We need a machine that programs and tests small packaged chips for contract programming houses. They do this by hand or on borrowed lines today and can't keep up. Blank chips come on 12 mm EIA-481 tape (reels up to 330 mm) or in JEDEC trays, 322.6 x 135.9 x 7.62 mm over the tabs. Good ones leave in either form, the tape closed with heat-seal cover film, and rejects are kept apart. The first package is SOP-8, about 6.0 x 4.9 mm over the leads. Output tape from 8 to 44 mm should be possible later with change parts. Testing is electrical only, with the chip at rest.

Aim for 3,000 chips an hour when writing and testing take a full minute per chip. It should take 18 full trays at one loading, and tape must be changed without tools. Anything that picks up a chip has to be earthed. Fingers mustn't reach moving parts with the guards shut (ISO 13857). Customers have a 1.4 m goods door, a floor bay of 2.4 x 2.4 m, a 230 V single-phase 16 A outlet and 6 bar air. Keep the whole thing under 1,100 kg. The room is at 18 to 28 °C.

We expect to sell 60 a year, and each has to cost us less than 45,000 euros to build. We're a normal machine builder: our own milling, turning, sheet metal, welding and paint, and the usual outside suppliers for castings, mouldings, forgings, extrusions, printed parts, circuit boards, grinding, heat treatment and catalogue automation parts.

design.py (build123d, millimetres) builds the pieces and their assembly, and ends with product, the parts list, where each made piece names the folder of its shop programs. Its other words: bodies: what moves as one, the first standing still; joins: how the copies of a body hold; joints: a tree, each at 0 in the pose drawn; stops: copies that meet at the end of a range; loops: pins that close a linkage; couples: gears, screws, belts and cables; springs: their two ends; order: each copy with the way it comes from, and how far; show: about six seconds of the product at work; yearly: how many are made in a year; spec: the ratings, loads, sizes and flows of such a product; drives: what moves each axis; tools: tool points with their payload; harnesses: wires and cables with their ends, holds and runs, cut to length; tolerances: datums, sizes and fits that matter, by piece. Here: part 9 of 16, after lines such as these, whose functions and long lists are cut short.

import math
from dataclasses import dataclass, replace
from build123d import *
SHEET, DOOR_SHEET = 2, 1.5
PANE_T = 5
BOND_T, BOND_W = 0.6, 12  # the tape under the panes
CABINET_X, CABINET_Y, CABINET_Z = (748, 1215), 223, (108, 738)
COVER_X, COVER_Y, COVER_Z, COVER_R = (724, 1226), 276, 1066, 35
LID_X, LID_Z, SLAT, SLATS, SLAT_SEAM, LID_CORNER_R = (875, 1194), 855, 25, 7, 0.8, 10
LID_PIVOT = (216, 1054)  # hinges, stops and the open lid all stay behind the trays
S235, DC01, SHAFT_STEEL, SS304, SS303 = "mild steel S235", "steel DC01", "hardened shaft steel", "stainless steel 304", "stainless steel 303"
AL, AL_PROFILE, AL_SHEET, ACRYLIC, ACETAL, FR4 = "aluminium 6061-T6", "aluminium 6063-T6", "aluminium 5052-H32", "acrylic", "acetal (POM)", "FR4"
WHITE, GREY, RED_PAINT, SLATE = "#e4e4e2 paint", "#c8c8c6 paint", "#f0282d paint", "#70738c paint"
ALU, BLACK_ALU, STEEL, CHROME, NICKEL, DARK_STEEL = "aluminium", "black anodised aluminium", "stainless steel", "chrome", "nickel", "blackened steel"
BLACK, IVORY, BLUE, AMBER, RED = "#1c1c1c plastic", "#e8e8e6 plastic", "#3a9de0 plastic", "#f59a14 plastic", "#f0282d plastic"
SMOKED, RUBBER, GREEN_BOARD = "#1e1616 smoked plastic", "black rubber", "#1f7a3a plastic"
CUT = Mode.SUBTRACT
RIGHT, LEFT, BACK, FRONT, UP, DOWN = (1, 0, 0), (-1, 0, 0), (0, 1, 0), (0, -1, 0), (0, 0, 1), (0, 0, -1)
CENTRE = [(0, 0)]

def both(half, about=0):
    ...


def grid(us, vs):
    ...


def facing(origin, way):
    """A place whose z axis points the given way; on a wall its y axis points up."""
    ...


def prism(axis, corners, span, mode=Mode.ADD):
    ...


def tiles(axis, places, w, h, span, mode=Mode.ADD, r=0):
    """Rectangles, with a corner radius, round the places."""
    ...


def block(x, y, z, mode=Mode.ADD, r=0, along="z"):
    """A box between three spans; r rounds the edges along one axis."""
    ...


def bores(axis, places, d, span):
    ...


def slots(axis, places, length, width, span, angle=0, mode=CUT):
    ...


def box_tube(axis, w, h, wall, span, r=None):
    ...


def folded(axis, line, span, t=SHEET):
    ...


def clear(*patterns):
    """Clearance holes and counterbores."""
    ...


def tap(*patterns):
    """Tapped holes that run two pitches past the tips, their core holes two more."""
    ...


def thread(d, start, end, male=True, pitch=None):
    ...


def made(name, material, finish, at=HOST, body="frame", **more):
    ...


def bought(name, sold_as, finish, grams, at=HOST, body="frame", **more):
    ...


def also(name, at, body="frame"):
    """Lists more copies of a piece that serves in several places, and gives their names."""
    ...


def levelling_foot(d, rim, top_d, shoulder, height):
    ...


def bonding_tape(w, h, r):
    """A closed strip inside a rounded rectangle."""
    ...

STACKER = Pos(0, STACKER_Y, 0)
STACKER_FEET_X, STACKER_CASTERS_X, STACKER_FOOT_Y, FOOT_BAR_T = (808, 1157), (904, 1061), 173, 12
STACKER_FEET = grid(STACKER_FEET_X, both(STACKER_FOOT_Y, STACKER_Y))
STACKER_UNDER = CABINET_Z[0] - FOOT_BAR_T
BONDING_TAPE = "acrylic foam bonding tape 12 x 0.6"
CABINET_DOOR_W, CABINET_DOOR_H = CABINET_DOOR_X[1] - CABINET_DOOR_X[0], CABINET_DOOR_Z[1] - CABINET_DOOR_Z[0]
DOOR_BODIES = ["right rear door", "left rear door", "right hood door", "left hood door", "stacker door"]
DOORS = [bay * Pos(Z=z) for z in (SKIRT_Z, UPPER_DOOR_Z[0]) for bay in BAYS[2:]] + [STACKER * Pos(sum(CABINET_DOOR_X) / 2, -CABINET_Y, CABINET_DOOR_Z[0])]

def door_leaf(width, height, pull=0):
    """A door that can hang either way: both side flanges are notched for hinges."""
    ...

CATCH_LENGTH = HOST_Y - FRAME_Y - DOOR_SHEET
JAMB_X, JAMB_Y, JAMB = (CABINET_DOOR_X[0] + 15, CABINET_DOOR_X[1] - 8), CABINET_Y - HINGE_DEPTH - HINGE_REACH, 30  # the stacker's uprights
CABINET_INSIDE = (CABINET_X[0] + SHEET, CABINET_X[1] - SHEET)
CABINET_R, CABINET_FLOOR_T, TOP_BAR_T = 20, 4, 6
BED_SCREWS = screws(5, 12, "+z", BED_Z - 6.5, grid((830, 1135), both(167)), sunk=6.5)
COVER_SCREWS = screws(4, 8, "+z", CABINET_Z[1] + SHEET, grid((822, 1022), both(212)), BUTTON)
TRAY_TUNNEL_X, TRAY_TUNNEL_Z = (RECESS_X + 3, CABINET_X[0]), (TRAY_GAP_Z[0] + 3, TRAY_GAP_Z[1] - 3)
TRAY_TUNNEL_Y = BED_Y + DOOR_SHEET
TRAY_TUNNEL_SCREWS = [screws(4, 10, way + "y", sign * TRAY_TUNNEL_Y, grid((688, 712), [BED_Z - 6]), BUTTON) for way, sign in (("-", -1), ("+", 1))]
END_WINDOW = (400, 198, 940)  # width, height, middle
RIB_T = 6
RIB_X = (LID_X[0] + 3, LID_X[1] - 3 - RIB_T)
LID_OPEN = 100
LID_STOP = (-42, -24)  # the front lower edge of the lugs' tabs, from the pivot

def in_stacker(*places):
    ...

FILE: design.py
@made("Foot bar", S235, WHITE, in_stacker(*[Pos(0, y, STACKER_UNDER) for y in both(STACKER_FOOT_Y)]))
def make_foot_bar():
    thick = (0, FOOT_BAR_T)
    with BuildPart() as p:
        block((CABINET_X[0] + 8, CABINET_X[1] - 18), both(35), thick, r=4)
        bores("z", grid(STACKER_FEET_X, [0]), 16, thick)
        bores("z", grid(STACKER_CASTERS_X, [0]), 12, thick)
    return p.part


@bought("Stacker foot", "levelling foot M16, base 100", CHROME, 800, [Pos(x, y) for x, y in STACKER_FEET], threads=[thread(16, 40, 112)])
def make_stacker_foot():
    return levelling_foot(100, 11, 78, 25, 112)


STACKER_CATCH_Z = 540
CATCH_JAMB_Y = CATCH_LENGTH + DOOR_SHEET - CABINET_Y
UPRIGHTS = [(JAMB_X[0], CATCH_JAMB_Y + JAMB / 2), *grid(JAMB_X, both(JAMB_Y - JAMB / 2))[1:3], (JAMB_X[1] - 85, JAMB_Y - JAMB / 2)]  # the last one clears the stop button


@made("Cabinet upright", S235, WHITE, in_stacker(*[Pos(x, y, CABINET_Z[0] + CABINET_FLOOR_T) for x, y in UPRIGHTS]))
def make_cabinet_upright():
    with BuildPart() as p:
        box_tube("z", JAMB, JAMB, 2, (0, CABINET_Z[1] - CABINET_Z[0] - CABINET_FLOOR_T - TOP_BAR_T))
        bores("y", [(0, STACKER_CATCH_Z - CABINET_Z[0] - CABINET_FLOOR_T)], 5, (-JAMB, 0))
    return p.part


STACKER_CATCH = also("Door catch", STACKER * facing((JAMB_X[0], CATCH_JAMB_Y, STACKER_CATCH_Z), FRONT))


@made("Top bar", S235, WHITE, in_stacker(*[Pos(Z=CABINET_Z[1] - TOP_BAR_T / 2) * Rot(X=turn) for turn in (180, 0)]))
def make_top_bar():
    (left, right), half = CABINET_INSIDE, CABINET_Y - SHEET
    with BuildPart() as p:
        prism("z", [(left, 152), (right, 152), (right, half, CABINET_R - SHEET), (left, half)], both(TOP_BAR_T / 2))
        tap(*[s.seen_from(Pos(Z=CABINET_Z[1] - TOP_BAR_T / 2)) for s in (BED_SCREWS, COVER_SCREWS)])
    return p.part


@made("Stacker door", DC01, WHITE, DOORS[4], DOOR_BODIES[4])
def make_stacker_door():
    with BuildPart() as p:
        door_leaf(CABINET_DOOR_W, CABINET_DOOR_H, pull=14)
    return p.part


@made("Tray cover", DC01, WHITE, STACKER)
def make_tray_cover():
    low = CABINET_Z[1]
    with BuildPart() as p:
        folded("x", [(203, low), (COVER_Y, low, COVER_R), (COVER_Y, COVER_Z, COVER_R), (-COVER_Y, COVER_Z, COVER_R), (-COVER_Y, low, COVER_R), (-203, low)], (COVER_X[0], COVER_X[1] - SHEET))
        left, right = LID_X[0] - 1, LID_X[1] + 1
        prism("y", [(left, LID_Z, LID_CORNER_R + 1), (right, LID_Z, LID_CORNER_R + 1), (right, COVER_Z), (left, COVER_Z)], (-COVER_Y, LID_PIVOT[0] + 15), CUT)
        clear(COVER_SCREWS)
    return p.part


@made("Cover end", DC01, WHITE, STACKER)
def make_cover_end():
    thick = (COVER_X[1] - SHEET, COVER_X[1])
    with BuildPart() as p:
        block(thick, both(COVER_Y), (CABINET_Z[1], COVER_Z), r=COVER_R, along="x")
        tiles("x", [(0, END_WINDOW[2])], *END_WINDOW[:2], thick, CUT, r=10)
    return p.part


@made("Tray tunnel", DC01, "black paint", STACKER)
def make_tray_tunnel():
    """It shuts the shuttle's way in between host and stacker, and ends 3 from the edges of the host's opening."""
    half, (low, top) = TRAY_TUNNEL_Y, TRAY_TUNNEL_Z
    with BuildPart() as p:
        folded("x", [(half, low + SHEET + 1), (half, top), (-half, top), (-half, low + SHEET + 1)], (TRAY_TUNNEL_X[0], TRAY_TUNNEL_X[1] - 1), DOOR_SHEET)
        clear(*TRAY_TUNNEL_SCREWS)
    return p.part


@made("Tunnel plate", DC01, "black paint", STACKER)
def make_tunnel_plate():  # it closes the tray cover's left end round the tunnel
    thick, inset = (COVER_X[0] + 1, COVER_X[0] + 1 + DOOR_SHEET), SHEET + 1
    with BuildPart() as p:
        block(thick, both(COVER_Y - inset), (CABINET_Z[1] + inset, COVER_Z - inset), r=COVER_R - inset, along="x")
        block(thick, both(TRAY_TUNNEL_Y), TRAY_TUNNEL_Z, CUT, r=2 * DOOR_SHEET, along="x")
    return p.part


END_PANE = STACKER * facing((COVER_X[1] - SHEET - BOND_T, 0, END_WINDOW[2]), RIGHT)


@made("End window", ACRYLIC, SMOKED, END_PANE)
def make_end_window():
    with BuildPart() as p:
        tiles("z", CENTRE, END_WINDOW[0] + 30, END_WINDOW[1] + 30, (-PANE_T, 0), r=15)
    return p.part


@bought("End window tape", f"{BONDING_TAPE}, 1230 long", BLACK, 7, END_PANE)
def make_end_window_tape():
    return bonding_tape(END_WINDOW[0] + 28, END_WINDOW[1] + 28, 24)


@made("Lid top", DC01, WHITE, STACKER, "tray lid")
def make_lid_top():
    with BuildPart() as p:
        folded("x", [(LID_PIVOT[0] + 8, COVER_Z), (-COVER_Y, COVER_Z, COVER_R), (-COVER_Y, LID_Z + SLATS * SLAT)], LID_X)
        slots("z", [(sum(LID_X) / 2, 65 - COVER_Y)], 110, 20, both(3, COVER_Z))  # finger grip
    return p.part


SLAT_PLACES = in_stacker(*[facing((sum(LID_X) / 2, SHEET - COVER_Y, LID_Z + k * SLAT), FRONT) for k in range(SLATS)])
SLAT_X = both((LID_X[1] - LID_X[0]) / 2)


@made("Lid slat", DC01, WHITE, SLAT_PLACES[1:], "tray lid")
def make_lid_slat():
    with BuildPart() as p:
        block(SLAT_X, (SLAT_SEAM, SLAT), (0, SHEET))
    return p.part


@made("Bottom slat", DC01, WHITE, SLAT_PLACES[0], "tray lid")
def make_bottom_slat():
    left, right = SLAT_X
    with BuildPart() as p:
        prism("z", [(left, SLAT_SEAM, LID_CORNER_R), (right, SLAT_SEAM, LID_CORNER_R), (right, SLAT), (left, SLAT)], (0, SHEET))
    return p.part


@made("Lid rib", S235, WHITE, in_stacker(*[Pos(X=x) for x in RIB_X]), "tray lid")
def make_lid_rib():
    front, top, back = SHEET - COVER_Y, COVER_Z - SHEET, LID_PIVOT[0] + 10
    swung = [Vector(LID_PIVOT) + (Vector(LID_STOP) + corner).rotate(Axis.Z, LID_OPEN) for corner in ((12, 0), (-4, 0), (-4, -12), (24, -18))]
    tail = [(corner.X, corner.Y, 3) for corner in swung]  # it meets the lug's tab when the lid is open
    with BuildPart() as p:
        prism("x", [(front, LID_Z + LID_CORNER_R), (front + 14, LID_Z + LID_CORNER_R), (front + 14, top - 18, 20), (back - 20, top - 20, 5), *tail, (back, top - 8, 3), (back, top), (front, top, COVER_R - SHEET)], (0, RIB_T))
        bores("x", [LID_PIVOT], 12, (0, RIB_T))
    return p.part
